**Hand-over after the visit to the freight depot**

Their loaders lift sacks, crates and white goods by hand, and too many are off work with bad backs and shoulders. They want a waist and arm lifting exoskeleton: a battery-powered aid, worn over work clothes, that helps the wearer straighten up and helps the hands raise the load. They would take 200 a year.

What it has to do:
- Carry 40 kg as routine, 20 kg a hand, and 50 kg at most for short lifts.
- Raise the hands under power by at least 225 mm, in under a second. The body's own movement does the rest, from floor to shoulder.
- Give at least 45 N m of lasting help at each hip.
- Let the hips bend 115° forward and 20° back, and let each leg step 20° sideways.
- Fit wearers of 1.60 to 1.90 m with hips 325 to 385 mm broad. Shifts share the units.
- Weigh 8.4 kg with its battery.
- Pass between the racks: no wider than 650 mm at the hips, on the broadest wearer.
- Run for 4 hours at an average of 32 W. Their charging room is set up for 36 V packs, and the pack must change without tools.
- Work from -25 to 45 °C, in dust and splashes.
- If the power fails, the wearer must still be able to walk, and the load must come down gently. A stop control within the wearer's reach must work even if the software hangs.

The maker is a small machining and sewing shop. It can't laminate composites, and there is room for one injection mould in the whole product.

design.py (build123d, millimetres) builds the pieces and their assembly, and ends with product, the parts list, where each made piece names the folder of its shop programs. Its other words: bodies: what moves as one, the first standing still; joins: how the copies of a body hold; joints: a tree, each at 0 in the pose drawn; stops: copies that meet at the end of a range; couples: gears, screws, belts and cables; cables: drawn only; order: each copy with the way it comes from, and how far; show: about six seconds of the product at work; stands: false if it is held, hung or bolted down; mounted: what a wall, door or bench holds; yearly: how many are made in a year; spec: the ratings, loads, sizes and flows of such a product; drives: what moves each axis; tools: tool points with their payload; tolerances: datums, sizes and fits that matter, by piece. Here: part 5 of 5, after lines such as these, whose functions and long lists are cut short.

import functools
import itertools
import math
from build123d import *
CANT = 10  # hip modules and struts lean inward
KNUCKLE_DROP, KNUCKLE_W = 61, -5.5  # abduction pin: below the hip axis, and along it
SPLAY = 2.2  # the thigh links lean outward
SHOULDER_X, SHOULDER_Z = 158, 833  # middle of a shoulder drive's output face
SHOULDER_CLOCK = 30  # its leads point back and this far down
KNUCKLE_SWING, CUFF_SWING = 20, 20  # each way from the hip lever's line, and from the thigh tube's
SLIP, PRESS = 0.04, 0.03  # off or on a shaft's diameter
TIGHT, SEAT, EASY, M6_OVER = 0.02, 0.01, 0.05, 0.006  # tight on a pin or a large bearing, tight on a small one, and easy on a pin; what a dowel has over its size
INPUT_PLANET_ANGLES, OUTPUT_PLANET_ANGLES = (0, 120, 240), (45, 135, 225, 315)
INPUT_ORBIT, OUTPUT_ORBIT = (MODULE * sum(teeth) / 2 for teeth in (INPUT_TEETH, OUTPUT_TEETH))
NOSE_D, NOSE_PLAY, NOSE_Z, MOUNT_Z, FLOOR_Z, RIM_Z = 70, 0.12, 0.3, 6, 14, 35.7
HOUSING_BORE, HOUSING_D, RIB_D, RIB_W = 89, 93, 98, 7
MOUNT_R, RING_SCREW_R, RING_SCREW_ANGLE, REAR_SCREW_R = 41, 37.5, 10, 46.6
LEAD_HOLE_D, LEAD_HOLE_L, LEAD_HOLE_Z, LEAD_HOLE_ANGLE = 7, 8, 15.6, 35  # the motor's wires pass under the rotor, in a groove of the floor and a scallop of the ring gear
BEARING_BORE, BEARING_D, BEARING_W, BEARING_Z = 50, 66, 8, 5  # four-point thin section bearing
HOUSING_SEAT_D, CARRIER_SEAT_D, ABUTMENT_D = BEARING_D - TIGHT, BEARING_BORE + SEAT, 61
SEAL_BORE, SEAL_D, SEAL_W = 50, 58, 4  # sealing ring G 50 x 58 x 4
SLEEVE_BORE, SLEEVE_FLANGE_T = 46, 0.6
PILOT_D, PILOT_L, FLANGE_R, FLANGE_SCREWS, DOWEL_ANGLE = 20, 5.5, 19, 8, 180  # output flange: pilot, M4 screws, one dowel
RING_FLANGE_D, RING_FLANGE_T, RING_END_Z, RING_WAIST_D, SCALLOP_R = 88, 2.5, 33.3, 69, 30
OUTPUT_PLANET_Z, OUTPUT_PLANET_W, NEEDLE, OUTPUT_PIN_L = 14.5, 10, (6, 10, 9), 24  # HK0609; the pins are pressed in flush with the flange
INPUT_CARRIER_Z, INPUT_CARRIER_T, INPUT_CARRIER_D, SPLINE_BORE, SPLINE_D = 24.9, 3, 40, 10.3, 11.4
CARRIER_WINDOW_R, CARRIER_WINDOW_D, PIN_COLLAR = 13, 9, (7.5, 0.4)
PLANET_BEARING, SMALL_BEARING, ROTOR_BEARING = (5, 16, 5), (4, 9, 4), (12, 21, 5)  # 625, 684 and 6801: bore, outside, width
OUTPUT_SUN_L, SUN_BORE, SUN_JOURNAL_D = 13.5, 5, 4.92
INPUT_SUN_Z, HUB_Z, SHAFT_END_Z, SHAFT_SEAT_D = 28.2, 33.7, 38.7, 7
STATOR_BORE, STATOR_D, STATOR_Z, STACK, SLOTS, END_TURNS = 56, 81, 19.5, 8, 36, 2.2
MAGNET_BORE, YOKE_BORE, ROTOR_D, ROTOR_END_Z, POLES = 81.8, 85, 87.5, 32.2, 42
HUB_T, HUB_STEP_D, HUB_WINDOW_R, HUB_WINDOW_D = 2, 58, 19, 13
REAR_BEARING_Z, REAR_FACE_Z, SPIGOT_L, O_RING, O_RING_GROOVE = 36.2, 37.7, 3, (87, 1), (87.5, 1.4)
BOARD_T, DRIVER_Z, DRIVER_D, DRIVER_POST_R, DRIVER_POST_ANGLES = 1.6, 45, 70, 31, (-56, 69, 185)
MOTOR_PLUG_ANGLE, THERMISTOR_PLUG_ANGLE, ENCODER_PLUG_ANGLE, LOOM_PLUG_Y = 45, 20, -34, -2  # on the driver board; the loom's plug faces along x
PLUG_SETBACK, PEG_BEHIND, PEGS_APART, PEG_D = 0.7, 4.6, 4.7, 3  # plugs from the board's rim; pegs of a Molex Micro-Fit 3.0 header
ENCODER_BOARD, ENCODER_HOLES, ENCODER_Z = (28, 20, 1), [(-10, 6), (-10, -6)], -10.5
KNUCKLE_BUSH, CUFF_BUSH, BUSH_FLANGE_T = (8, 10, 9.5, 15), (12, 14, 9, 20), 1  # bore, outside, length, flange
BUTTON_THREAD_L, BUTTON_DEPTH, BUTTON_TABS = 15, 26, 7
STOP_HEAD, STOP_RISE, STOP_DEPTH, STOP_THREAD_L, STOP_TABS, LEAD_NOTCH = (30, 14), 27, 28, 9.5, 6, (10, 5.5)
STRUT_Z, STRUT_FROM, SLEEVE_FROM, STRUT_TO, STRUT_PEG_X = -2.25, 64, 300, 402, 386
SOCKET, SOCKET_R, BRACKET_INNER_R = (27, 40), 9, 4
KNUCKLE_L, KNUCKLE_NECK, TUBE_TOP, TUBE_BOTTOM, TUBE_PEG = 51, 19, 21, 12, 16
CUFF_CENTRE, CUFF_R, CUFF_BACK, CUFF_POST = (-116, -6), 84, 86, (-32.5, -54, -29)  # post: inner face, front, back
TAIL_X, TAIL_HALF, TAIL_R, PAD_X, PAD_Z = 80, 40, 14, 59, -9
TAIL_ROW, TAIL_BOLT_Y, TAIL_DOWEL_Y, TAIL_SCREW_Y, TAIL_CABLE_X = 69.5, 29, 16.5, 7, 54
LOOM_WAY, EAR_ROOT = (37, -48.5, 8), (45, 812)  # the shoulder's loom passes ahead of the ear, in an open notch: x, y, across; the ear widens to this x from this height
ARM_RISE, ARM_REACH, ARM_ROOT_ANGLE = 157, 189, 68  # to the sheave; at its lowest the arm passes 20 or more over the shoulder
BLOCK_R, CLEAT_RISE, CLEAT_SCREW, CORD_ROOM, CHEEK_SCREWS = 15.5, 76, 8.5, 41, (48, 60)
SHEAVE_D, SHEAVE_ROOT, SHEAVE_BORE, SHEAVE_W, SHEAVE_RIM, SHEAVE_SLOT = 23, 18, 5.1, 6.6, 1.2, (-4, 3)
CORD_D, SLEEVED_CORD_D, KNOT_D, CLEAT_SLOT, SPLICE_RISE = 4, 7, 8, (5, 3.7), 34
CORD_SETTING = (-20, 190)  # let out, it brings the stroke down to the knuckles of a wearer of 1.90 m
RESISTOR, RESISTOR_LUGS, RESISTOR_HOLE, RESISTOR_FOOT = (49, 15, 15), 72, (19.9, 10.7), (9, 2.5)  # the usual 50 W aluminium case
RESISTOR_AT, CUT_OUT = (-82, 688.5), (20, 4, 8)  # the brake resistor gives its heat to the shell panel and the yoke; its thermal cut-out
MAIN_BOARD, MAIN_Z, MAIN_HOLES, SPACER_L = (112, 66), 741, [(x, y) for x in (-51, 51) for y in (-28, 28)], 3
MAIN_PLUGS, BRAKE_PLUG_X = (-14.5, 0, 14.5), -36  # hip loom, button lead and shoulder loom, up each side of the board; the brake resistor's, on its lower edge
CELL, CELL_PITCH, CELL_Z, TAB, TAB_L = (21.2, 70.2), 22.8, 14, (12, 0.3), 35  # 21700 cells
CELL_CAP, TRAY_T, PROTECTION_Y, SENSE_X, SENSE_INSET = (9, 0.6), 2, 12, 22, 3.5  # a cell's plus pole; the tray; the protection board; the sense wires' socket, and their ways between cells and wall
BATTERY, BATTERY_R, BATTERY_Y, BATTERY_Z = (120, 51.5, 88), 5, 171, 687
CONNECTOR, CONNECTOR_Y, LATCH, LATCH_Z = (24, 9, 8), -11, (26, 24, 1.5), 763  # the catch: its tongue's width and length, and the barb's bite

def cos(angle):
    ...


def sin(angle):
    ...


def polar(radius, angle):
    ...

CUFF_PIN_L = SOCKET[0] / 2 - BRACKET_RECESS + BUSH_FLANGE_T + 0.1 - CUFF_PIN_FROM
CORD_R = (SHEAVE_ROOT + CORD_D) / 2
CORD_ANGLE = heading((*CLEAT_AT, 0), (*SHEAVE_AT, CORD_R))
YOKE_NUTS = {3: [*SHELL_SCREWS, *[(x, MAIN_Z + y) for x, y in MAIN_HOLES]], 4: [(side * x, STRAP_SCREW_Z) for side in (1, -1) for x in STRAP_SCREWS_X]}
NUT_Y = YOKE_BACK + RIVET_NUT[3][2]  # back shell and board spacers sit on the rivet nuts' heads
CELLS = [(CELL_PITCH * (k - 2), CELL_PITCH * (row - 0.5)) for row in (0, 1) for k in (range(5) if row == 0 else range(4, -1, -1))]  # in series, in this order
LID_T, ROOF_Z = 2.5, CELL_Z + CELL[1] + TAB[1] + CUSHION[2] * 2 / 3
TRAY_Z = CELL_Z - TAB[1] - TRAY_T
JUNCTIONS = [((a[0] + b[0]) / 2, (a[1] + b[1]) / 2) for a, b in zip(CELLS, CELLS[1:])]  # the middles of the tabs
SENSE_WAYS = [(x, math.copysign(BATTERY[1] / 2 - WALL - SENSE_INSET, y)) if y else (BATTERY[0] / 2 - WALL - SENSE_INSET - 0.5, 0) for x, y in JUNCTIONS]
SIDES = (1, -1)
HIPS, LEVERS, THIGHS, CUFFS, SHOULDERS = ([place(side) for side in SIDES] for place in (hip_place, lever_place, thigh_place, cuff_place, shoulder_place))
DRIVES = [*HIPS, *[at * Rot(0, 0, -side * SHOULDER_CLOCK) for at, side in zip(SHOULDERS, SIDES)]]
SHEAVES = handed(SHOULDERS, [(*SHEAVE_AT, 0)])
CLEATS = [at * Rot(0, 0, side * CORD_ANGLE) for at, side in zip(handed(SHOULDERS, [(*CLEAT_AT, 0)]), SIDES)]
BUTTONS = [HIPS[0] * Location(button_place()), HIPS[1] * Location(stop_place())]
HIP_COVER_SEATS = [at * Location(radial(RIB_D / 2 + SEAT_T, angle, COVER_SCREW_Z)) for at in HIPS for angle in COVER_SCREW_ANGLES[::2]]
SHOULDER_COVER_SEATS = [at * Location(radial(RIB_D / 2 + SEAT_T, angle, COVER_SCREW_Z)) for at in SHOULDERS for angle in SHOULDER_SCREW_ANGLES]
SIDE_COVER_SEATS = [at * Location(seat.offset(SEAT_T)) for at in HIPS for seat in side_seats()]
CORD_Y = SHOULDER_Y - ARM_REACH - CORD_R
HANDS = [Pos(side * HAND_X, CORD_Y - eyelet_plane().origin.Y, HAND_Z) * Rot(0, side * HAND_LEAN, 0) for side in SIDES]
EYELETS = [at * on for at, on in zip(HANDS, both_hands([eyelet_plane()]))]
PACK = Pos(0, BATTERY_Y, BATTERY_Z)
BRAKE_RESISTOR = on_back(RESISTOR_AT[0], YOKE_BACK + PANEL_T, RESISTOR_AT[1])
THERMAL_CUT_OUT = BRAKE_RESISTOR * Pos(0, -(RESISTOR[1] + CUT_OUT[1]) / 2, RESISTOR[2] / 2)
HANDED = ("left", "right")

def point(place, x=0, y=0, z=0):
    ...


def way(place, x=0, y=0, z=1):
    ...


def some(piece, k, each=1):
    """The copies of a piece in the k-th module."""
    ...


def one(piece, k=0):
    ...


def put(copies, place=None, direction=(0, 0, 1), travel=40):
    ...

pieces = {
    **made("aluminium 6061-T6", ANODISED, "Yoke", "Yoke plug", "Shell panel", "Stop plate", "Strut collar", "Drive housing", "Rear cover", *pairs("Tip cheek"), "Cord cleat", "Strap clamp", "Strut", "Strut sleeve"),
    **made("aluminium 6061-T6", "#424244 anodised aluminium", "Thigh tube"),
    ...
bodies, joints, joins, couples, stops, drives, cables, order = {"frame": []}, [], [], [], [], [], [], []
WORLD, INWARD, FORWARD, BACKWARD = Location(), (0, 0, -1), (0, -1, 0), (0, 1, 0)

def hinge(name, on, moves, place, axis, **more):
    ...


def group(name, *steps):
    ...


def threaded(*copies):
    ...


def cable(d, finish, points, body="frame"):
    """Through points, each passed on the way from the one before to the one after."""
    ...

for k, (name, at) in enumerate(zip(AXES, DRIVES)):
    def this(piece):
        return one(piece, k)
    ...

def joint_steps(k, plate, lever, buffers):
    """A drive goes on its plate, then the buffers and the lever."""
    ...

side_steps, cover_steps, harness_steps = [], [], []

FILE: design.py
for k, (side, hand) in enumerate(zip(SIDES, HANDED)):
    def this(piece):
        return one(f"{piece} {hand}") if f"{piece} {hand}" in pieces else one(piece, k)

    hip, thigh, cuff, shoulder = HIPS[k], THIGHS[k], CUFFS[k], SHOULDERS[k]
    bodies[f"{hand} hip output"] += [this("Hip lever"), *some("Knuckle bush", k, 2)]
    bodies[f"{hand} thigh"] = [*map(this, ("Thigh knuckle", "Knuckle pin", "Thigh tube", "Cuff bracket")), *some("Tube screw", k, 2), *some("Cuff bush", k, 2)]
    bodies[f"{hand} cuff"] = [*map(this, ("Cuff post", "Cuff bar", "Cuff shell", "Cuff band", "Cuff loop cloth", "Cuff tape", "Cuff pin", "Cuff washer", "Cuff screw")), *some("Cuff insert", k, 4), *some("Cuff shell screw", k, 4)]
    bodies[f"{hand} shoulder output"] += [*map(this, ("Guide arm", "Tip cheek", "Sheave pin", "Keeper pin", "Cord cleat")), *some("Cheek screw", k, 2), *some("Cleat screw", k, 2)]
    bodies[f"{hand} sheave"], bodies[f"{hand} hand"] = [this("Sheave")], [*map(this, ("Hand piece", "Hand strap", "Eyelet"))]
    swing = [CANT - SPLAY - KNUCKLE_SWING, CANT - SPLAY + KNUCKLE_SWING]
    hinge(f"{hand} abduction", f"{hand} hip output", f"{hand} thigh", thigh, [0, -side, 0], range=swing, holds_by="load")
    hinge(f"{hand} cuff swivel", f"{hand} thigh", f"{hand} cuff", cuff, way(cuff, side, 0, 0), range=[-CUFF_SWING, CUFF_SWING], holds_by="load", lifted=True)
    hinge(f"{hand} sheave", f"{hand} shoulder output", f"{hand} sheave", SHEAVES[k], [-1, 0, 0])
    cord_top = [side * (SHOULDER_X + sum(SHEAVE_SLOT) / 2), CORD_Y, SHOULDER_Z + ARM_RISE]
    joints.append({"name": f"{hand} cord", "type": "cord", "on": f"{hand} shoulder output", "moves": f"{hand} hand", "at": cord_top, "axis": [0, 0, -1], "range": list(CORD_SETTING),
                   "holds_by": [this("Cord cleat"), this("Guide arm")]})
    stops += [{"joint": f"{hand} abduction", "at": end, "between": [this("Thigh knuckle"), this("Hip lever")]} for end in swing]
    stops += [{"joint": f"{hand} cuff swivel", "at": end * CUFF_SWING, "between": [this("Cuff post"), this("Cuff bracket")]} for end in (-1, 1)]
    joins += [[this(a), this(b), how] for a, b, how in (
        ("Strut sleeve", "Strut", "glue"), ("Strut sleeve", "Yoke end", "glue"), ("Strut peg", "Yoke end", "press"), ("Loom grommet", "Yoke end", "press"), ("Knuckle pin", "Thigh knuckle", "press"),
        ("Thigh tube", "Thigh knuckle", "glue"), ("Thigh tube", "Cuff bracket", "glue"), ("Cuff band", "Cuff shell", "tie"), ("Cuff band", "Cuff bar", "tie"), ("Cuff bar", "Cuff post", "glue"), ("Cuff tape", "Cuff band", "sew"),
        ("Cuff loop cloth", "Cuff band", "sew"), ("Strap loop cloth", "Shoulder strap", "sew"), ("Yoke dowel", "Yoke end", "glue"),
        ("Sheave pin", "Tip cheek", "press"), ("Keeper pin", "Tip cheek", "press"), ("Hand strap", "Hand piece", "sew"), ("Eyelet", "Hand piece", "crimp"),
        ("Strap loop cloth", "Belt anchor", "tie"), ("Strap tape", "Shoulder strap", "sew"), ("Belt bar", "Belt post", "glue"), ("Hip pad", "Belt anchor", "glue"))]
    joins += [[bush, this(holder), "press"] for piece, holder in (("Knuckle bush", "Hip lever"), ("Cuff bush", "Cuff bracket")) for bush in some(piece, k, 2)]
    joins += [[copy, this(holder), "press"] for piece, holder in (("Stop pin", "Hip frame"), ("Shoulder dowel", "Yoke end"), ("Shoulder buffer", "Shoulder plate")) for copy in some(piece, k, 2)]
    joins += [[buffer, stop, "press"] for buffer, stop in zip(some("Hip buffer", k, 2), some("Stop pin", k, 2))]
    joins += [[copy, this(holder), "press"] for piece, each, holder in (("Cuff insert", 4, "Cuff post"), ("Belt post insert", 2, "Belt post"), ("Encoder insert", 2, "Inner cover")) for copy in some(piece, k, each)]
    joins += [["Belt loop cloth-1", this("Belt bar"), "tie"], [this("Belt tape"), "Front belt-1", "sew"], [this("Yoke plug"), "Yoke-1", "glue"]]
    along_x, back_x = (1, 0, 0), (-1, 0, 0)
    hip_module = group(
        f"{hand} hip module",
        *joint_steps(k, group(f"{hand} hip frame", put(this("Hip frame")), put(some("Stop pin", k, 2), hip, INWARD)),
                     group(f"{hand} hip lever", put(this("Hip lever")), *[put(bush, LEVERS[k], (0, y, 0)) for bush, y in zip(some("Knuckle bush", k, 2), SIDES)]), some("Hip buffer", k, 2)),
        put(group(f"{hand} inner plate", put(this("Hip inner plate")), put(this("Encoder board"), hip), put(some("Encoder screw", k, 2), hip)), hip, INWARD), put(some("Inner plate screw", k, 6), hip, INWARD),
        put(this("Strut collar"), hip, along_x), put(some("Collar screw", k, 2), hip, along_x, 60),
        put(group(f"{hand} belt anchor", put(this("Belt post")), put(some("Belt post insert", k, 2), hip), put(this("Belt bar"), WORLD, INWARD, 70),
                  put(this("Belt anchor"), hip), put(some("Belt post screw", k, 2), hip)), hip, INWARD),
        put(some("Anchor screw with thread lock", k, 4), hip, INWARD, 20), put(this("Hip pad"), hip, INWARD, 20))
    leg = group(
        f"{hand} thigh link", put(this("Thigh tube")), put(this("Thigh knuckle"), thigh), put(one("Tube screw", 2 * k), thigh, along_x),
        put(this("Cuff bracket"), thigh, INWARD), put(one("Tube screw", 2 * k + 1), thigh, back_x),
        put(one("Cuff bush", 2 * k), thigh, back_x), put(one("Cuff bush", 2 * k + 1), thigh, along_x),
        put(group(f"{hand} cuff", put(this("Cuff post")), put(this("Cuff bar"), thigh, travel=100), put(some("Cuff insert", k, 4), thigh, back_x), put(this("Cuff shell"), thigh, back_x, 20),
                  put(this("Cuff pin"), thigh, back_x, 45), put(some("Cuff shell screw", k, 4), thigh, back_x)), thigh, back_x),
        put(this("Cuff washer"), thigh, along_x), put(this("Cuff screw"), thigh, along_x))
    arm = group(
        f"{hand} guide arm", put(this("Guide arm")), put(group(f"{hand} tip cheek", put(this("Tip cheek")), put([this("Sheave pin"), this("Keeper pin")], shoulder), put(this("Sheave"), shoulder, INWARD)), shoulder),
        put(some("Cheek screw", k, 2), shoulder), put(this("Cord cleat"), shoulder), put(some("Cleat screw", k, 2), shoulder))
    yoke_end = group(
        f"{hand} yoke end", put(this("Yoke end")), put(some("Shoulder dowel", k, 2), shoulder), put(this("Yoke dowel"), WORLD, FORWARD), put(this("Loom grommet"), hip, back_x, 60),
        put(group(f"{hand} strut", put(this("Strut")), put(this("Strut sleeve"), hip, along_x, 110)), hip, back_x, 60), put(this("Strut peg"), hip),
        put(group(f"{hand} shoulder module", *joint_steps(k + 2, this("Shoulder plate"), arm, some("Shoulder buffer", k, 2))), shoulder), put(some("Shoulder bolt", k, 2), shoulder),
        put(group(f"{hand} inner cover", put(this("Inner cover")), put(some("Encoder insert", k, 2), shoulder), put(one("Encoder board", k + 2), shoulder), put(some("Encoder screw", k + 2, 2), shoulder)), shoulder, INWARD),
        put(some("Inner cover screw", k, 2), shoulder, INWARD))
    side_steps += [
        put(yoke_end, WORLD, BACKWARD, 300), put(this("Yoke clamp"), WORLD, FORWARD), put(some("Yoke screw with thread lock", k, 4), WORLD, FORWARD),
        put(hip_module, hip, back_x, 210), put([this("Lock screw"), this("Strut stop screw")], hip), put(leg, thigh, INWARD), put(this("Knuckle pin"), WORLD, (0, -1, 0), 50)]
    hip_cover_put, side_cover_put = this("Hip cover"), this("Side cover")
    if side > 0:
        hip_cover_put = group("left hip cover", put(this("Hip cover")), put("Power button-1", BUTTONS[k]), put(this("Button nut"), BUTTONS[k], INWARD, 34))
    else:
        side_cover_put = group("right side cover", put(this("Side cover")), put(some("Stop plate insert", 0, 2), BUTTONS[k]))
    cover_steps += [
        put(this("Shoulder cover"), shoulder, travel=70), *[put(one("Cover screw", 4 + n), SHOULDER_COVER_SEATS[n]) for n in (2 * k, 2 * k + 1)],
        put(hip_cover_put, hip, travel=60), *[put(one("Cover screw", n), HIP_COVER_SEATS[n]) for n in (2 * k, 2 * k + 1)],
        put(side_cover_put, hip), *[put(one("Cover screw", 8 + n), SIDE_COVER_SEATS[n]) for n in range(4 * k, 4 * k + 4)]]
    harness_steps += [*threaded(this("Strap loop cloth"), this("Shoulder strap"), this("Strap tape")), put(this("Strap clamp"), WORLD, BACKWARD, 20), put(some("Strap screw", k, 2), WORLD, BACKWARD, 20),
                      *threaded(this("Cuff band"), this("Cuff loop cloth"), this("Cuff tape")),
                      put(group(f"{hand} hand piece", put(this("Hand piece")), put(this("Hand strap"), WORLD, BACKWARD), put(this("Eyelet"), EYELETS[k], travel=10)), WORLD, FORWARD)]
    sheave_z = sum(SHEAVE_SLOT) / 2
    core = [*[point(CLEATS[k], x, 0, CORD_D / 2 - 0.15) for x in (-BLOCK_R - 8, BLOCK_R + 20)], point(CLEATS[k], 110, 0, sheave_z),
            *[point(SHEAVES[k], *polar(CORD_R, side * angle), sheave_z) for angle in (CORD_ANGLE - 90, 90, 120, 150, 180)]]
    cable(CORD_D, "#424244 fabric", core, f"{hand} shoulder output")
    cable(KNOT_D, "#424244 fabric", [point(CLEATS[k], -BLOCK_R - x, 0, KNOT_D / 2) for x in (0.1, KNOT_D)], f"{hand} shoulder output")
    spare = [(-BLOCK_R - KNOT_D, 0), *[polar(BLOCK_R + 16, -angle) for angle in (165, 130, 85)], (30, -15), (60, -CORD_D - 1), (125, -CORD_D - 0.2)]  # the cord's spare end is whipped to it
    cable(CORD_D, "#424244 fabric", [point(CLEATS[k], x, side * y, KNOT_D / 2 if x < 100 else CORD_D / 2) for x, y in spare], f"{hand} shoulder output")
    eye = EYELETS[k].position  # the cord's core comes out of its sleeve, goes through the eyelet, and is spliced back into itself
    splice = [eye.X, CORD_Y, eye.Z + SPLICE_RISE]
    hanging = [cord_top, *[(side * x, CORD_Y, z) for x, z in ((155, 930), (157, 880), (164, 768), (168, 680), (166, 612))], splice]
    loop = [(eye.X, CORD_Y + y, eye.Z + z) for y, z in ((2.5, 22), (5.5, 6), (0, 0), (-5.5, 6), (-9.5, 22))]
    for d, points in ((SLEEVED_CORD_D, hanging), (CORD_D, [*hanging, *loop[:3]])):
        cable(d, "#424244 fabric", points, [f"{hand} shoulder output", *[f"{hand} hand"] * (len(points) - 1)])
    cable(CORD_D, "#424244 fabric", [*loop[2:], splice], f"{hand} hand")

# ---------------------------------------------------------------- back, battery and harness
rivet_nuts = [*some("Yoke rivet nut", 0, len(YOKE_NUTS[3])), *some("Strap rivet nut", 0, len(YOKE_NUTS[4]))]
joins += [*[[one("Cell tab", n), one("Cell", n + end), "weld"] for n in range(9) for end in (0, 1)], ["End tab-1", "Cell-1", "weld"], ["End tab-2", "Cell-10", "weld"],
          *[[one("Insulating ring", n), one("Cell", n), "glue"] for n in range(10)], *[[insert, "Battery case-1", "press"] for insert in some("Battery insert", 0, 2)],
          *[[strip, "Battery case-1", "glue"] for strip in some("Cell cushion", 0, 2)], ["Protection board-1", "Battery lid-1", "glue"], ["Battery connector-1", "Battery lid-1", "glue"],
          *[[cell, "Cell holder-1", "glue"] for cell in some("Cell", 0, 10)], *[[insert, "Side cover right-1", "press"] for insert in some("Stop plate insert", 0, 2)],
          *[[nut, "Yoke-1", "crimp"] for nut in rivet_nuts], ["Shell panel-1", "Yoke-1", "glue"], ["Hump panel-1", "Yoke-1", "glue"], ["Thermal cut-out-1", "Brake resistor-1", "glue"],
          ["Belt loop cloth-1", "Front belt-1", "sew"], ["Dock connector-1", "Back shell-1", "glue"], ["Battery case-1", "Back shell-1", "snap"],
          ["Back pad foam-1", "Yoke-1", "glue"], ["Back pad cover-1", "Back pad foam-1", "glue"],
          ["Lumbar pad cover-1", "Lumbar pad foam-1", "glue"], ["Lumbar pad foam-1", "Lumbar plate-1", "glue"], ["Spine strip-1", "Back pad cover-1", "sew"], ["Spine strip-1", "Lumbar pad cover-1", "sew"]]
battery = group("battery", put("Battery case-1"), put(some("Battery insert", 0, 2), WORLD, INWARD), put(some("Cell cushion", 0, 2), WORLD, INWARD, 90),
                put(group("cells", put("Cell holder-1"), put(some("Cell", 0, 10), WORLD, travel=80), put(some("Insulating ring", 0, 10)[::2], WORLD), put(some("Insulating ring", 0, 10)[1::2], WORLD, INWARD),
                          put(some("Cell tab", 0, 9)[::2], WORLD), put([*some("Cell tab", 0, 9)[1::2], *some("End tab", 0, 2)], WORLD, INWARD)), WORLD, INWARD, 90),
                put("Cell tray-1", WORLD, INWARD),
                put(group("battery lid", put("Battery lid-1"), put(["Protection board-1", "Battery connector-1"], WORLD)), WORLD, INWARD), put(some("Battery screw", 0, 2), WORLD, INWARD))
pads = [group(f"{name.lower()} pad", put(f"{name} pad foam-1"), put(f"{name} pad cover-1", WORLD, FORWARD)) for name in ("Back", "Lumbar")]
shell = group("back shell", put("Back shell-1"), put("Dock connector-1", WORLD, travel=120))
brake = group("shell panel", put("Shell panel-1"), put("Brake resistor-1", WORLD, BACKWARD), put(some("Resistor screw", 0, 2), WORLD, BACKWARD), put("Thermal cut-out-1", WORLD))
beam = group("waist beam", put("Waist beam-1"), put("Lumbar plate-1", WORLD, FORWARD), put(some("Lumbar plate screw", 0, 2), WORLD, BACKWARD))
stop = group("stop button", put("Stop plate-1"), put("Stop button-1", BUTTONS[1]), put("Button nut-2", BUTTONS[1], INWARD))
order += [put("Yoke-1"), *[put(plug, WORLD, (side, 0, 0)) for plug, side in zip(some("Yoke plug", 0, 2), SIDES)], put(rivet_nuts, WORLD, BACKWARD),
          put(brake, WORLD, BACKWARD), put(some("Panel screw", 0, 2), WORLD, BACKWARD), put("Hump panel-1", WORLD, BACKWARD),
          put(some("Board spacer", 0, 4), WORLD, BACKWARD), put("Main board-1", WORLD, BACKWARD), put(some("Main board screw", 0, 4), WORLD, BACKWARD), *side_steps,
          put(beam, WORLD, BACKWARD), put(some("Beam screw", 0, 2), WORLD, FORWARD), put(some("Beam washer", 0, 2), WORLD, BACKWARD), put(some("Beam knob", 0, 2), WORLD, BACKWARD), *harness_steps,
          put(shell, WORLD, BACKWARD, 100), put(some("Shell screw", 0, 4), WORLD, BACKWARD, 90), *cover_steps, put(stop, BUTTONS[1]), put(some("Stop plate screw", 0, 2), BUTTONS[1]),
          *threaded("Belt loop cloth-1", "Front belt-1", *some("Belt tape", 0, 2)),
          *[put(pad, WORLD, FORWARD, 20) for pad in pads], put("Spine strip-1", WORLD, BACKWARD, 3), put(battery, WORLD, travel=115)]

# ---------------------------------------------------------------- electrics
# 36 V rail: ten cells of 4.5 Ah in series -> protection board, with a sense wire to each tab and a thermistor between the cells -> blade connector -> leads of 2.5 mm2
#   -> main board, 30 A fuse and TVS. All four drives at their rated torque and speed at once draw 22 A, and 27 A from a flat pack, for the second or two of a lift.
# Drive rail, 36 V: the main board's MOSFET switch -> a 10 A fuse for each of four looms (two cores of 0.75 mm2 and the CAN pair, Micro-Fit plugs, 8 A at most) -> four driver boards.
#   The stop button (NC, behind the right strut) lies in that switch's gate drive, so it cuts all drives without the processor. Both buttons take push-on terminals.
#   There is no brake. A driver that loses the rail lives on its motor's back EMF, from about 9 V, and damps it: a load sinks at about 0.3 m/s.
#   What the drives give back in lowering returns to the cells through that switch. If these are full, cold or cut off, a chopper
#   lays the brake resistor across the rail from 43.6 V on: 9.3 A, 405 W, which is all that the drives return at their ratings; a lowering's 230 J take 0.6 s of it.
#   A thermal cut-out on the resistor lies in series with it, and opens the branch if it overheats or the chopper fails shorted.
# 3.3 V rails: a step-down converter on the main board (radio, trunk sensor, CAN; 0.3 A), enabled by the power button (left hip), and one on each driver board.
# Each driver board: motor, 9 A and 13 A peak a phase, by three wires of 1 mm2, and its thermistor by a pair, all sealed with silicone in the housing's sleeve; the wires are soldered
#   to their plugs once they are through. Rotor encoder on the board; output encoder by a lead of five cores.
LOOM_D, MOTOR_WIRE_D, BUTTON_LEAD_D, ENCODER_LEAD_D, BATTERY_LEAD_D, SENSE_WIRE_D = 4.5, 2, 3, 3, 3.2, 1
RUBBER, PLUG_Z, PLUG_Y = "black rubber", DRIVER_Z - 2.7, NUT_Y + SPACER_L + BOARD_T + 2.7


def around(place, *points):
    """Points given by radius, angle, z, and how far aside."""
    return [point(place * Rot(0, 0, angle), radius, sum(aside), z) for radius, angle, z, *aside in points]


def bight(x, y, z, radius):
    """The lower half of a circle, from the front to the back."""
    return [(x, y + radius * cos(angle), z + radius * sin(angle)) for angle in range(180, 361, 45)]


for k, at in enumerate(DRIVES):
    a, b, hip = LEAD_HOLE_ANGLE, MOTOR_PLUG_ANGLE, k < 2
    for aside, lift, pole in ((-1.05, -0.6, -3.5), (0, 1.2, 0), (1.05, -0.6, 3.5)):
        cable(MOTOR_WIRE_D, RUBBER, around(at, *[(radius, a, LEAD_HOLE_Z + lift, aside) for radius in (38.5, 44, 48)], (55.5 - lift, a, 21 + lift, aside), (57.5 - lift, a + 1, 29.5, aside),
                                           (53.5, b - 4, 38.5, pole * 0.6), (45, b, PLUG_Z, pole), (DRIVER_D / 2 - PLUG_SETBACK, b, PLUG_Z, pole)))
    b = THERMISTOR_PLUG_ANGLE
    cable(SENSE_WIRE_D, "white rubber", around(at, *[(radius, a, LEAD_HOLE_Z + 1.1, -1.55) for radius in (38.5, 44, 48)], (52.5, a - 5, 22), (53, b + 4, 33), (46, b, DRIVER_Z - 2), (DRIVER_D / 2, b, DRIVER_Z - 1.5)))
    level, start, turn = ENCODER_Z + ENCODER_LEAD_D / 2 + 0.1, 0 if hip else SIDES[k - 2] * SHOULDER_CLOCK, ENCODER_PLUG_ANGLE
    up = [(44, -3, level + 0.6), (53, -7, -4), (55.5, -8, 6), (53, -14, 13), (47, -24, 18), (45.5, -29, 28)] if hip else [(TAIL_CABLE_X - 9, 0, level), (TAIL_CABLE_X, 0, 0), (TAIL_CABLE_X, 0, 8)]
    over = [(52, turn, 38.5)] if hip else [(54, start + (turn - start) * share, z) for share, z in ((0.25, 16), (0.6, 22), (0.9, 28), (1, 35))]
    cable(ENCODER_LEAD_D, "grey rubber", [*[point((*HIPS, *SHOULDERS)[k], *p) for p in ((ENCODER_BOARD[0] / 2, 0, level), (28, 0, level), *up)],
                                          *around(at, *over, (45, turn, DRIVER_Z - 1.5), (DRIVER_D / 2, turn, DRIVER_Z - 1.5))])

for k, side in enumerate(SIDES):
    def across(*points):
        return [(side * x, y, z) for x, y, z in points]

    def in_module(place, *points):
        return [point(place, x, side * y, z) for x, y, z in points]

    def down_the_strut(y):
        return in_module(HIPS[k], *[(x, y, STRUT_Z - 2.5) for x in (STRUT_TO + 18, STRUT_TO + 6, STRUT_TO - 10, 250, STRUT_FROM + 40, STRUT_FROM + 12)])

    def loom_plug(drive):
        return [point(drive, x, LOOM_PLUG_Y, PLUG_Z) for x in (46, DRIVER_D / 2)]

    edge = MAIN_BOARD[0] / 2  # the hip's loom and the button's lead hang in a bow, from which the strut's setting draws up to 112
    hip_z, button_z, shoulder_z = (MAIN_Z + z for z in MAIN_PLUGS)
    cable(LOOM_D, RUBBER, [*across((edge, PLUG_Y, hip_z), (70, PLUG_Y + 4, hip_z), (80, 152, 718), *bight(81, 176, 695, 15), (81, 191, 725),
                                   (81, 190, 760), (90, 182, 779), (104, 175, 778), (115, 172, 766)), *down_the_strut(-1.5),
                           *in_module(HIPS[k], (64, -2.5, -1.5), (58, -3, 8), (59, -1, 19), (59.5, 0, 30), (55, 0, 39)), *loom_plug(HIPS[k])])
    to_button = (in_module(HIPS[k], (64, 5, -1.5), (56.5, 6.5, 6), (53, 7.5, 15)) if side > 0 else
                 in_module(HIPS[k], (64, 2.5, -5.5), (58, 2, -3), (55.5, 2, 3), (58, 2, 9), (64, 2, 11.5), (87, 1.5, 11.3), (100, 0, 12), (125, -6, 14), (158, -12, 14),
                           (168, -21, 11.8), (171.5, -27.5, 7), (173.5, -30.5, 0), (177.5, -35, -3), (184, -40, -3), (192, -46, 0)))
    depth = BUTTON_DEPTH + BUTTON_TABS if side > 0 else STOP_DEPTH + STOP_TABS
    cable(BUTTON_LEAD_D, RUBBER, [*across((edge, PLUG_Y, button_z), (66, PLUG_Y + 4, button_z), (71, 152, 732), (71, 160, 712), *bight(71, 175, 691, 12), (71, 188, 725),
                                          (73, 186, 762), (86, 174, 776), (101, 167, 775), (115, 167, 765)), *down_the_strut(3.5),
                                  *to_button, *[point(BUTTONS[k], 0, 0, -depth - z) for z in (5, 0)]])
    cable(LOOM_D, RUBBER, [*across((edge, PLUG_Y, shoulder_z), (69, PLUG_Y + 3, shoulder_z), (83, 141, 765), (98, 145, 779)),
                           *in_module(SHOULDERS[k], *[(*LOOM_WAY[:2], z) for z in (-42, -28, PAD_Z)], (40, -49.5, 3), (52, -48, 17), (61, -39, 32)), *loom_plug(DRIVES[k + 2])])

    # the battery's leads lie in a bow under the bay, so that they are plugged in before the back shell goes home
    colour, board_edge = "red rubber" if side > 0 else RUBBER, MAIN_Z - MAIN_BOARD[1] / 2
    bow = ([(7, 148, 680), (22, 141, 679), (52, 140.5, 679), (63, 140.5, 682), (66, 140.5, 690), (60, 140, 697), (50, 139.5, 697), (36, 138, 689), (18, 136, 684)] if side > 0 else
           [(-1, 145, 678), (16, 136, 675.5), (52, 135, 676), (66, 134.5, 680), (70, 134, 690), (63, 133, 699), (50, 131.5, 698), (34, 130, 687), (12, 129.5, 681)])
    cable(BATTERY_LEAD_D, colour, [(side * 3.6, BATTERY_Y + CONNECTOR_Y - CONNECTOR[1] / 2, 681), *bow, *across((3.6, PLUG_Y + 1, 695), (3.6, PLUG_Y + 1, board_edge + 12))])
    cable(BATTERY_LEAD_D, colour, [point(PACK, side * 3.6, y, z) for y, z in ((PROTECTION_Y, 6.4), (6, 9), (-3, 9.9), (-8, 9.8), (CONNECTOR_Y, CONNECTOR[2]))])

# the brake's branch: main board -> thermal cut-out -> resistor -> main board
lug, end, middle = RESISTOR_LUGS / 2, CUT_OUT[0] / 2, RESISTOR[2] / 2
cable(MOTOR_WIRE_D, RUBBER, [(BRAKE_PLUG_X - 1.5, PLUG_Y, board_edge), (BRAKE_PLUG_X - 3.5, PLUG_Y, 701), point(THERMAL_CUT_OUT, lug - 2), point(THERMAL_CUT_OUT, end)])
cable(MOTOR_WIRE_D, RUBBER, [*[point(THERMAL_CUT_OUT, x, y) for x, y in ((-end, 0), (9 - lug, 0), (2.5 - lug, 3))], point(BRAKE_RESISTOR, 1 - lug, -1, middle)])
cable(MOTOR_WIRE_D, RUBBER, [point(BRAKE_RESISTOR, lug, 0, middle), point(BRAKE_RESISTOR, lug + 8, -2, middle), (BRAKE_PLUG_X + 1.5, PLUG_Y, 698), (BRAKE_PLUG_X + 1.5, PLUG_Y, board_edge)])

# in the pack: insulated leads from the two ends of the string, the nine sense wires, and the thermistor
under, socket_z, between = TRAY_Z - 1.3, LID_T + 5.6, -CELL_PITCH
cable(BATTERY_LEAD_D, "red rubber", [point(PACK, *p) for p in ((*CELLS[-1], CELL_Z - TAB[1]), (*CELLS[-1], 9), (-42, PROTECTION_Y, LID_T + 1.6))])
cable(BATTERY_LEAD_D, RUBBER, [point(PACK, *p) for p in ((*CELLS[0], CELL_Z - TAB[1]), (CELLS[0][0] + 1, CELLS[0][1], 9.5), (-33, CELLS[0][1], 7), (between, -4, 7), (between, 7, 7), (between, PROTECTION_Y, LID_T + 1.6))])
for k, ((x, y), (way_x, way_y)) in enumerate(zip(JUNCTIONS, SENSE_WAYS)):
    pole_x, z = SENSE_X + 1.2 * (k - 4), CELL_Z + (-TAB[1] / 2 if k % 2 else CELL[1] + TAB[1] / 2)
    tab_edge = (x, y + math.copysign(TAB[0] / 2, y), z) if y else (x + TAB[0] / 2, y, z)
    down = [(way_x, way_y, level) for level in (z - 4, z - 10, CELL_Z + 6, CELL_Z)][4 * (k % 2):]
    across_to = [((way_x + pole_x) / 2, way_y * 0.88, under), (pole_x + math.copysign(2, way_x - pole_x), way_y * 0.8, under), (pole_x, way_y * 0.68, under)] if y else [(way_x - 4, 4, under), (36, 7, under)]
    cable(SENSE_WIRE_D, "white rubber", [point(PACK, *p) for p in (tab_edge, *down, (way_x, way_y, TRAY_Z), (way_x + math.copysign(2, pole_x - way_x), way_y * 0.95, under), *across_to,
                                                                   *[(pole_x, PROTECTION_Y - 4, under)] * (y <= 0), (pole_x, PROTECTION_Y, socket_z))])
x, y = SENSE_WAYS[6]
cable(SENSE_WIRE_D, RUBBER, [point(PACK, *p) for p in ((x + 1, y - 2.5, CELL_Z + CELL[1] / 2), (x + 1, y, CELL_Z + 10), (x + 0.5, y + 1, TRAY_Z), (x + 2, y - 2, under), (SENSE_X - 7, PROTECTION_Y, socket_z))])


# ---------------------------------------------------------------- what is held closer than ISO 2768-mK
def fit(d, z, size, **more):
    """A round face of a turned piece."""
    return {"at": [0, d / 2, z], "size": size, **more}


def held(datums, *features):
    return {"general": "ISO 2768-mK", "datums": datums, "features": list(features)}


SEAT_Z, REGISTER_Z, REAR_SEAT_Z = BEARING_Z + BEARING_W / 2, FLOOR_Z + RING_FLANGE_T / 2, REAR_BEARING_Z + ROTOR_BEARING[2] / 2
REGISTER = [*polar((RING_FLANGE_D - TIGHT) / 2, RING_SCREW_ANGLE), REGISTER_Z]
STUB_Z, FORK_EAR_Y = SHAFT_END_Z - 1, SOCKET[1] / 2 - 3
tolerances = {
    "Drive housing": held([[0, HOUSING_BORE / 2 + 1, MOUNT_Z], [0, HOUSING_SEAT_D / 2, SEAT_Z]], fit(HOUSING_SEAT_D, SEAT_Z, "JS7", ra=0.8), fit(RING_FLANGE_D, REGISTER_Z, "H7", position=0.03),
                          fit(HOUSING_BORE, RIM_Z - SPIGOT_L, "H7", position=0.05), fit(SEAL_D, NOSE_Z + SEAL_W / 2, "H8"), fit(NOSE_D - NOSE_PLAY, MOUNT_Z / 2, "h8", position=0.05)),
    "Ring gear": held([[*polar(RING_WAIST_D / 2 - 1, RING_SCREW_ANGLE), FLOOR_Z], REGISTER], {"at": REGISTER, "size": "h7"}, fit(STATOR_BORE - SLIP, STATOR_Z + STACK / 2, "h7", position=0.05)),
    "Rear cover": held([[0, HOUSING_BORE / 2 + 1, RIM_Z], [0, (HOUSING_BORE - SLIP) / 2, RIM_Z - 0.4]], fit(HOUSING_BORE - SLIP, RIM_Z - 0.4, "h7"),
                       fit(ROTOR_BEARING[1] - SEAT, REAR_SEAT_Z, "JS7", position=0.03, ra=0.8), fit(O_RING_GROOVE[0], RIM_Z - SPIGOT_L / 2, "h8")),
    "Rotor hub": held([[0, SHAFT_SEAT_D, HUB_Z], [0, SHAFT_SEAT_D / 2, STUB_Z]], fit(SHAFT_SEAT_D, STUB_Z, "H7"), fit(ROTOR_BEARING[0] - TIGHT, REAR_SEAT_Z, "js7", position=0.03, ra=0.8),
                      fit(YOKE_BORE - SLIP, ROTOR_END_Z - HUB_T / 2, "h7", position=0.05)),
    "Rotor shaft": held([[0, SUN_JOURNAL_D / 2, OUTPUT_PLANET_Z + OUTPUT_PLANET_W / 2]], fit(SHAFT_SEAT_D + PRESS, STUB_Z, "js6", ra=0.8)),
    "Output planet": held([[0, NEEDLE[1] - 3, 0]], fit(NEEDLE[1] - SEAT, OUTPUT_PLANET_W / 2, "JS6", ra=0.8)),
    "Hip lever": held([[FLANGE_R + 6, 0, 0]], {"at": [KNUCKLE_DROP, 0, KNUCKLE_W], "size": "H7"}),
    "Thigh knuckle": held([[0, -SOCKET[1] / 2, -KNUCKLE_NECK]], *[{"at": [0, side * FORK_EAR_Y, 0], "size": "H6"} for side in SIDES]),
    "Seal sleeve": held([[0, SEAL_BORE / 2, BEARING_Z], [0, SLEEVE_BORE / 2, BEARING_Z / 2]], fit(SLEEVE_BORE, BEARING_Z / 2, "H7"), fit(SEAL_BORE, BEARING_Z / 2, "h9", position=0.05, ra=0.8)),
    "Output carrier": held([[FLANGE_R, 0, 0], [0, CARRIER_SEAT_D / 2, SEAT_Z]], fit(CARRIER_SEAT_D, SEAT_Z, "js7", ra=0.8), fit(SLEEVE_BORE - SLIP, BEARING_Z / 2, "h7"), fit(PILOT_D - SLIP, -PILOT_L / 2, "h7"),
                           fit(SMALL_BEARING[1] - SEAT, FLOOR_Z - 2, "JS7", position=0.05), *[{"at": [*polar(OUTPUT_ORBIT, angle), SEAT_Z], "size": "H7", "position": 0.05} for angle in OUTPUT_PLANET_ANGLES]),
    "Input carrier": held([[INPUT_ORBIT / 2 + 1, 0, INPUT_CARRIER_T]], *[{"at": [*polar(INPUT_ORBIT, angle), INPUT_CARRIER_T / 2], "size": "H7", "position": 0.05} for angle in INPUT_PLANET_ANGLES]),
    "Input planet pin": held([[0, PIN_COLLAR[0] / 2 - 0.5, 0]], fit(PLANET_BEARING[0] + PRESS, -INPUT_CARRIER_T / 2, "h7"), fit(PLANET_BEARING[0] - PRESS, PLANET_BEARING[2] / 2, "h7")),
    "Cuff pin": held([[0, CUFF_BUSH[3] / 2, 0]], fit(CUFF_BUSH[0] - SLIP, CUFF_PIN_L / 2, "h8", ra=0.8)),
}

product = {
    "name": "Waist and arm lifting exoskeleton",
    "yearly": 200,
    "pieces": pieces, "bodies": bodies, "joints": joints, "joins": joins, "couples": couples, "stops": stops, "drives": drives, "cables": cables, "order": order, "tolerances": tolerances,
    "tools": [{"on": f"Hand piece {hand}-1", "at": point(at, side * -6, 22, 0), "payload_kg": 20} for hand, side, at in zip(HANDED, SIDES, HANDS)],
    "stands": False, "mounted": ["Belt anchor left-1", "Belt anchor right-1"],
    "spec": {"grams": 8400, "size": [492, None, 1005], "volts": 36, "watts": 32, "run_hours": 4, "celsius": [-25, 45],
             "loads": [*[{"on": sheave, "newtons": 245, "way": [0, 0, -1]} for sheave in some("Sheave", 0, 2)],  # 50 kg at most, on two cords
                       *[{"on": f"Cuff shell {hand}-1", "newtons": 157, "way": [0, -1, 0], "at": point(at, CUFF_CENTRE[0], CUFF_BACK)} for hand, at in zip(HANDED, CUFFS)],  # a hip's rated torque, through the thigh's middle
                       {"on": "Waist beam-1", "newtons": 570, "way": [0, 1, 0]}]},  # what thighs and shoulder straps push back with
    "show": [{"move": {"left hip": 75, "right hip": 75, "left shoulder": -40, "right shoulder": -40, "left abduction": 10, "right abduction": 10}, "seconds": 2.2},
             {"move": {"left hip": 0, "right hip": 0, "left shoulder": 10, "right shoulder": 10, "left abduction": 0, "right abduction": 0}, "seconds": 2.6},
             {"move": {"left hip": 30, "right hip": -18, "left cuff swivel": 8, "right cuff swivel": -8}, "seconds": 0.8},
             {"move": {"left hip": -18, "right hip": 30, "left cuff swivel": -8, "right cuff swivel": 8}, "seconds": 1},
             {"move": {"left hip": 0, "right hip": 0, "left shoulder": 0, "right shoulder": 0, "left cuff swivel": 0, "right cuff swivel": 0}, "seconds": 1.2}],
}
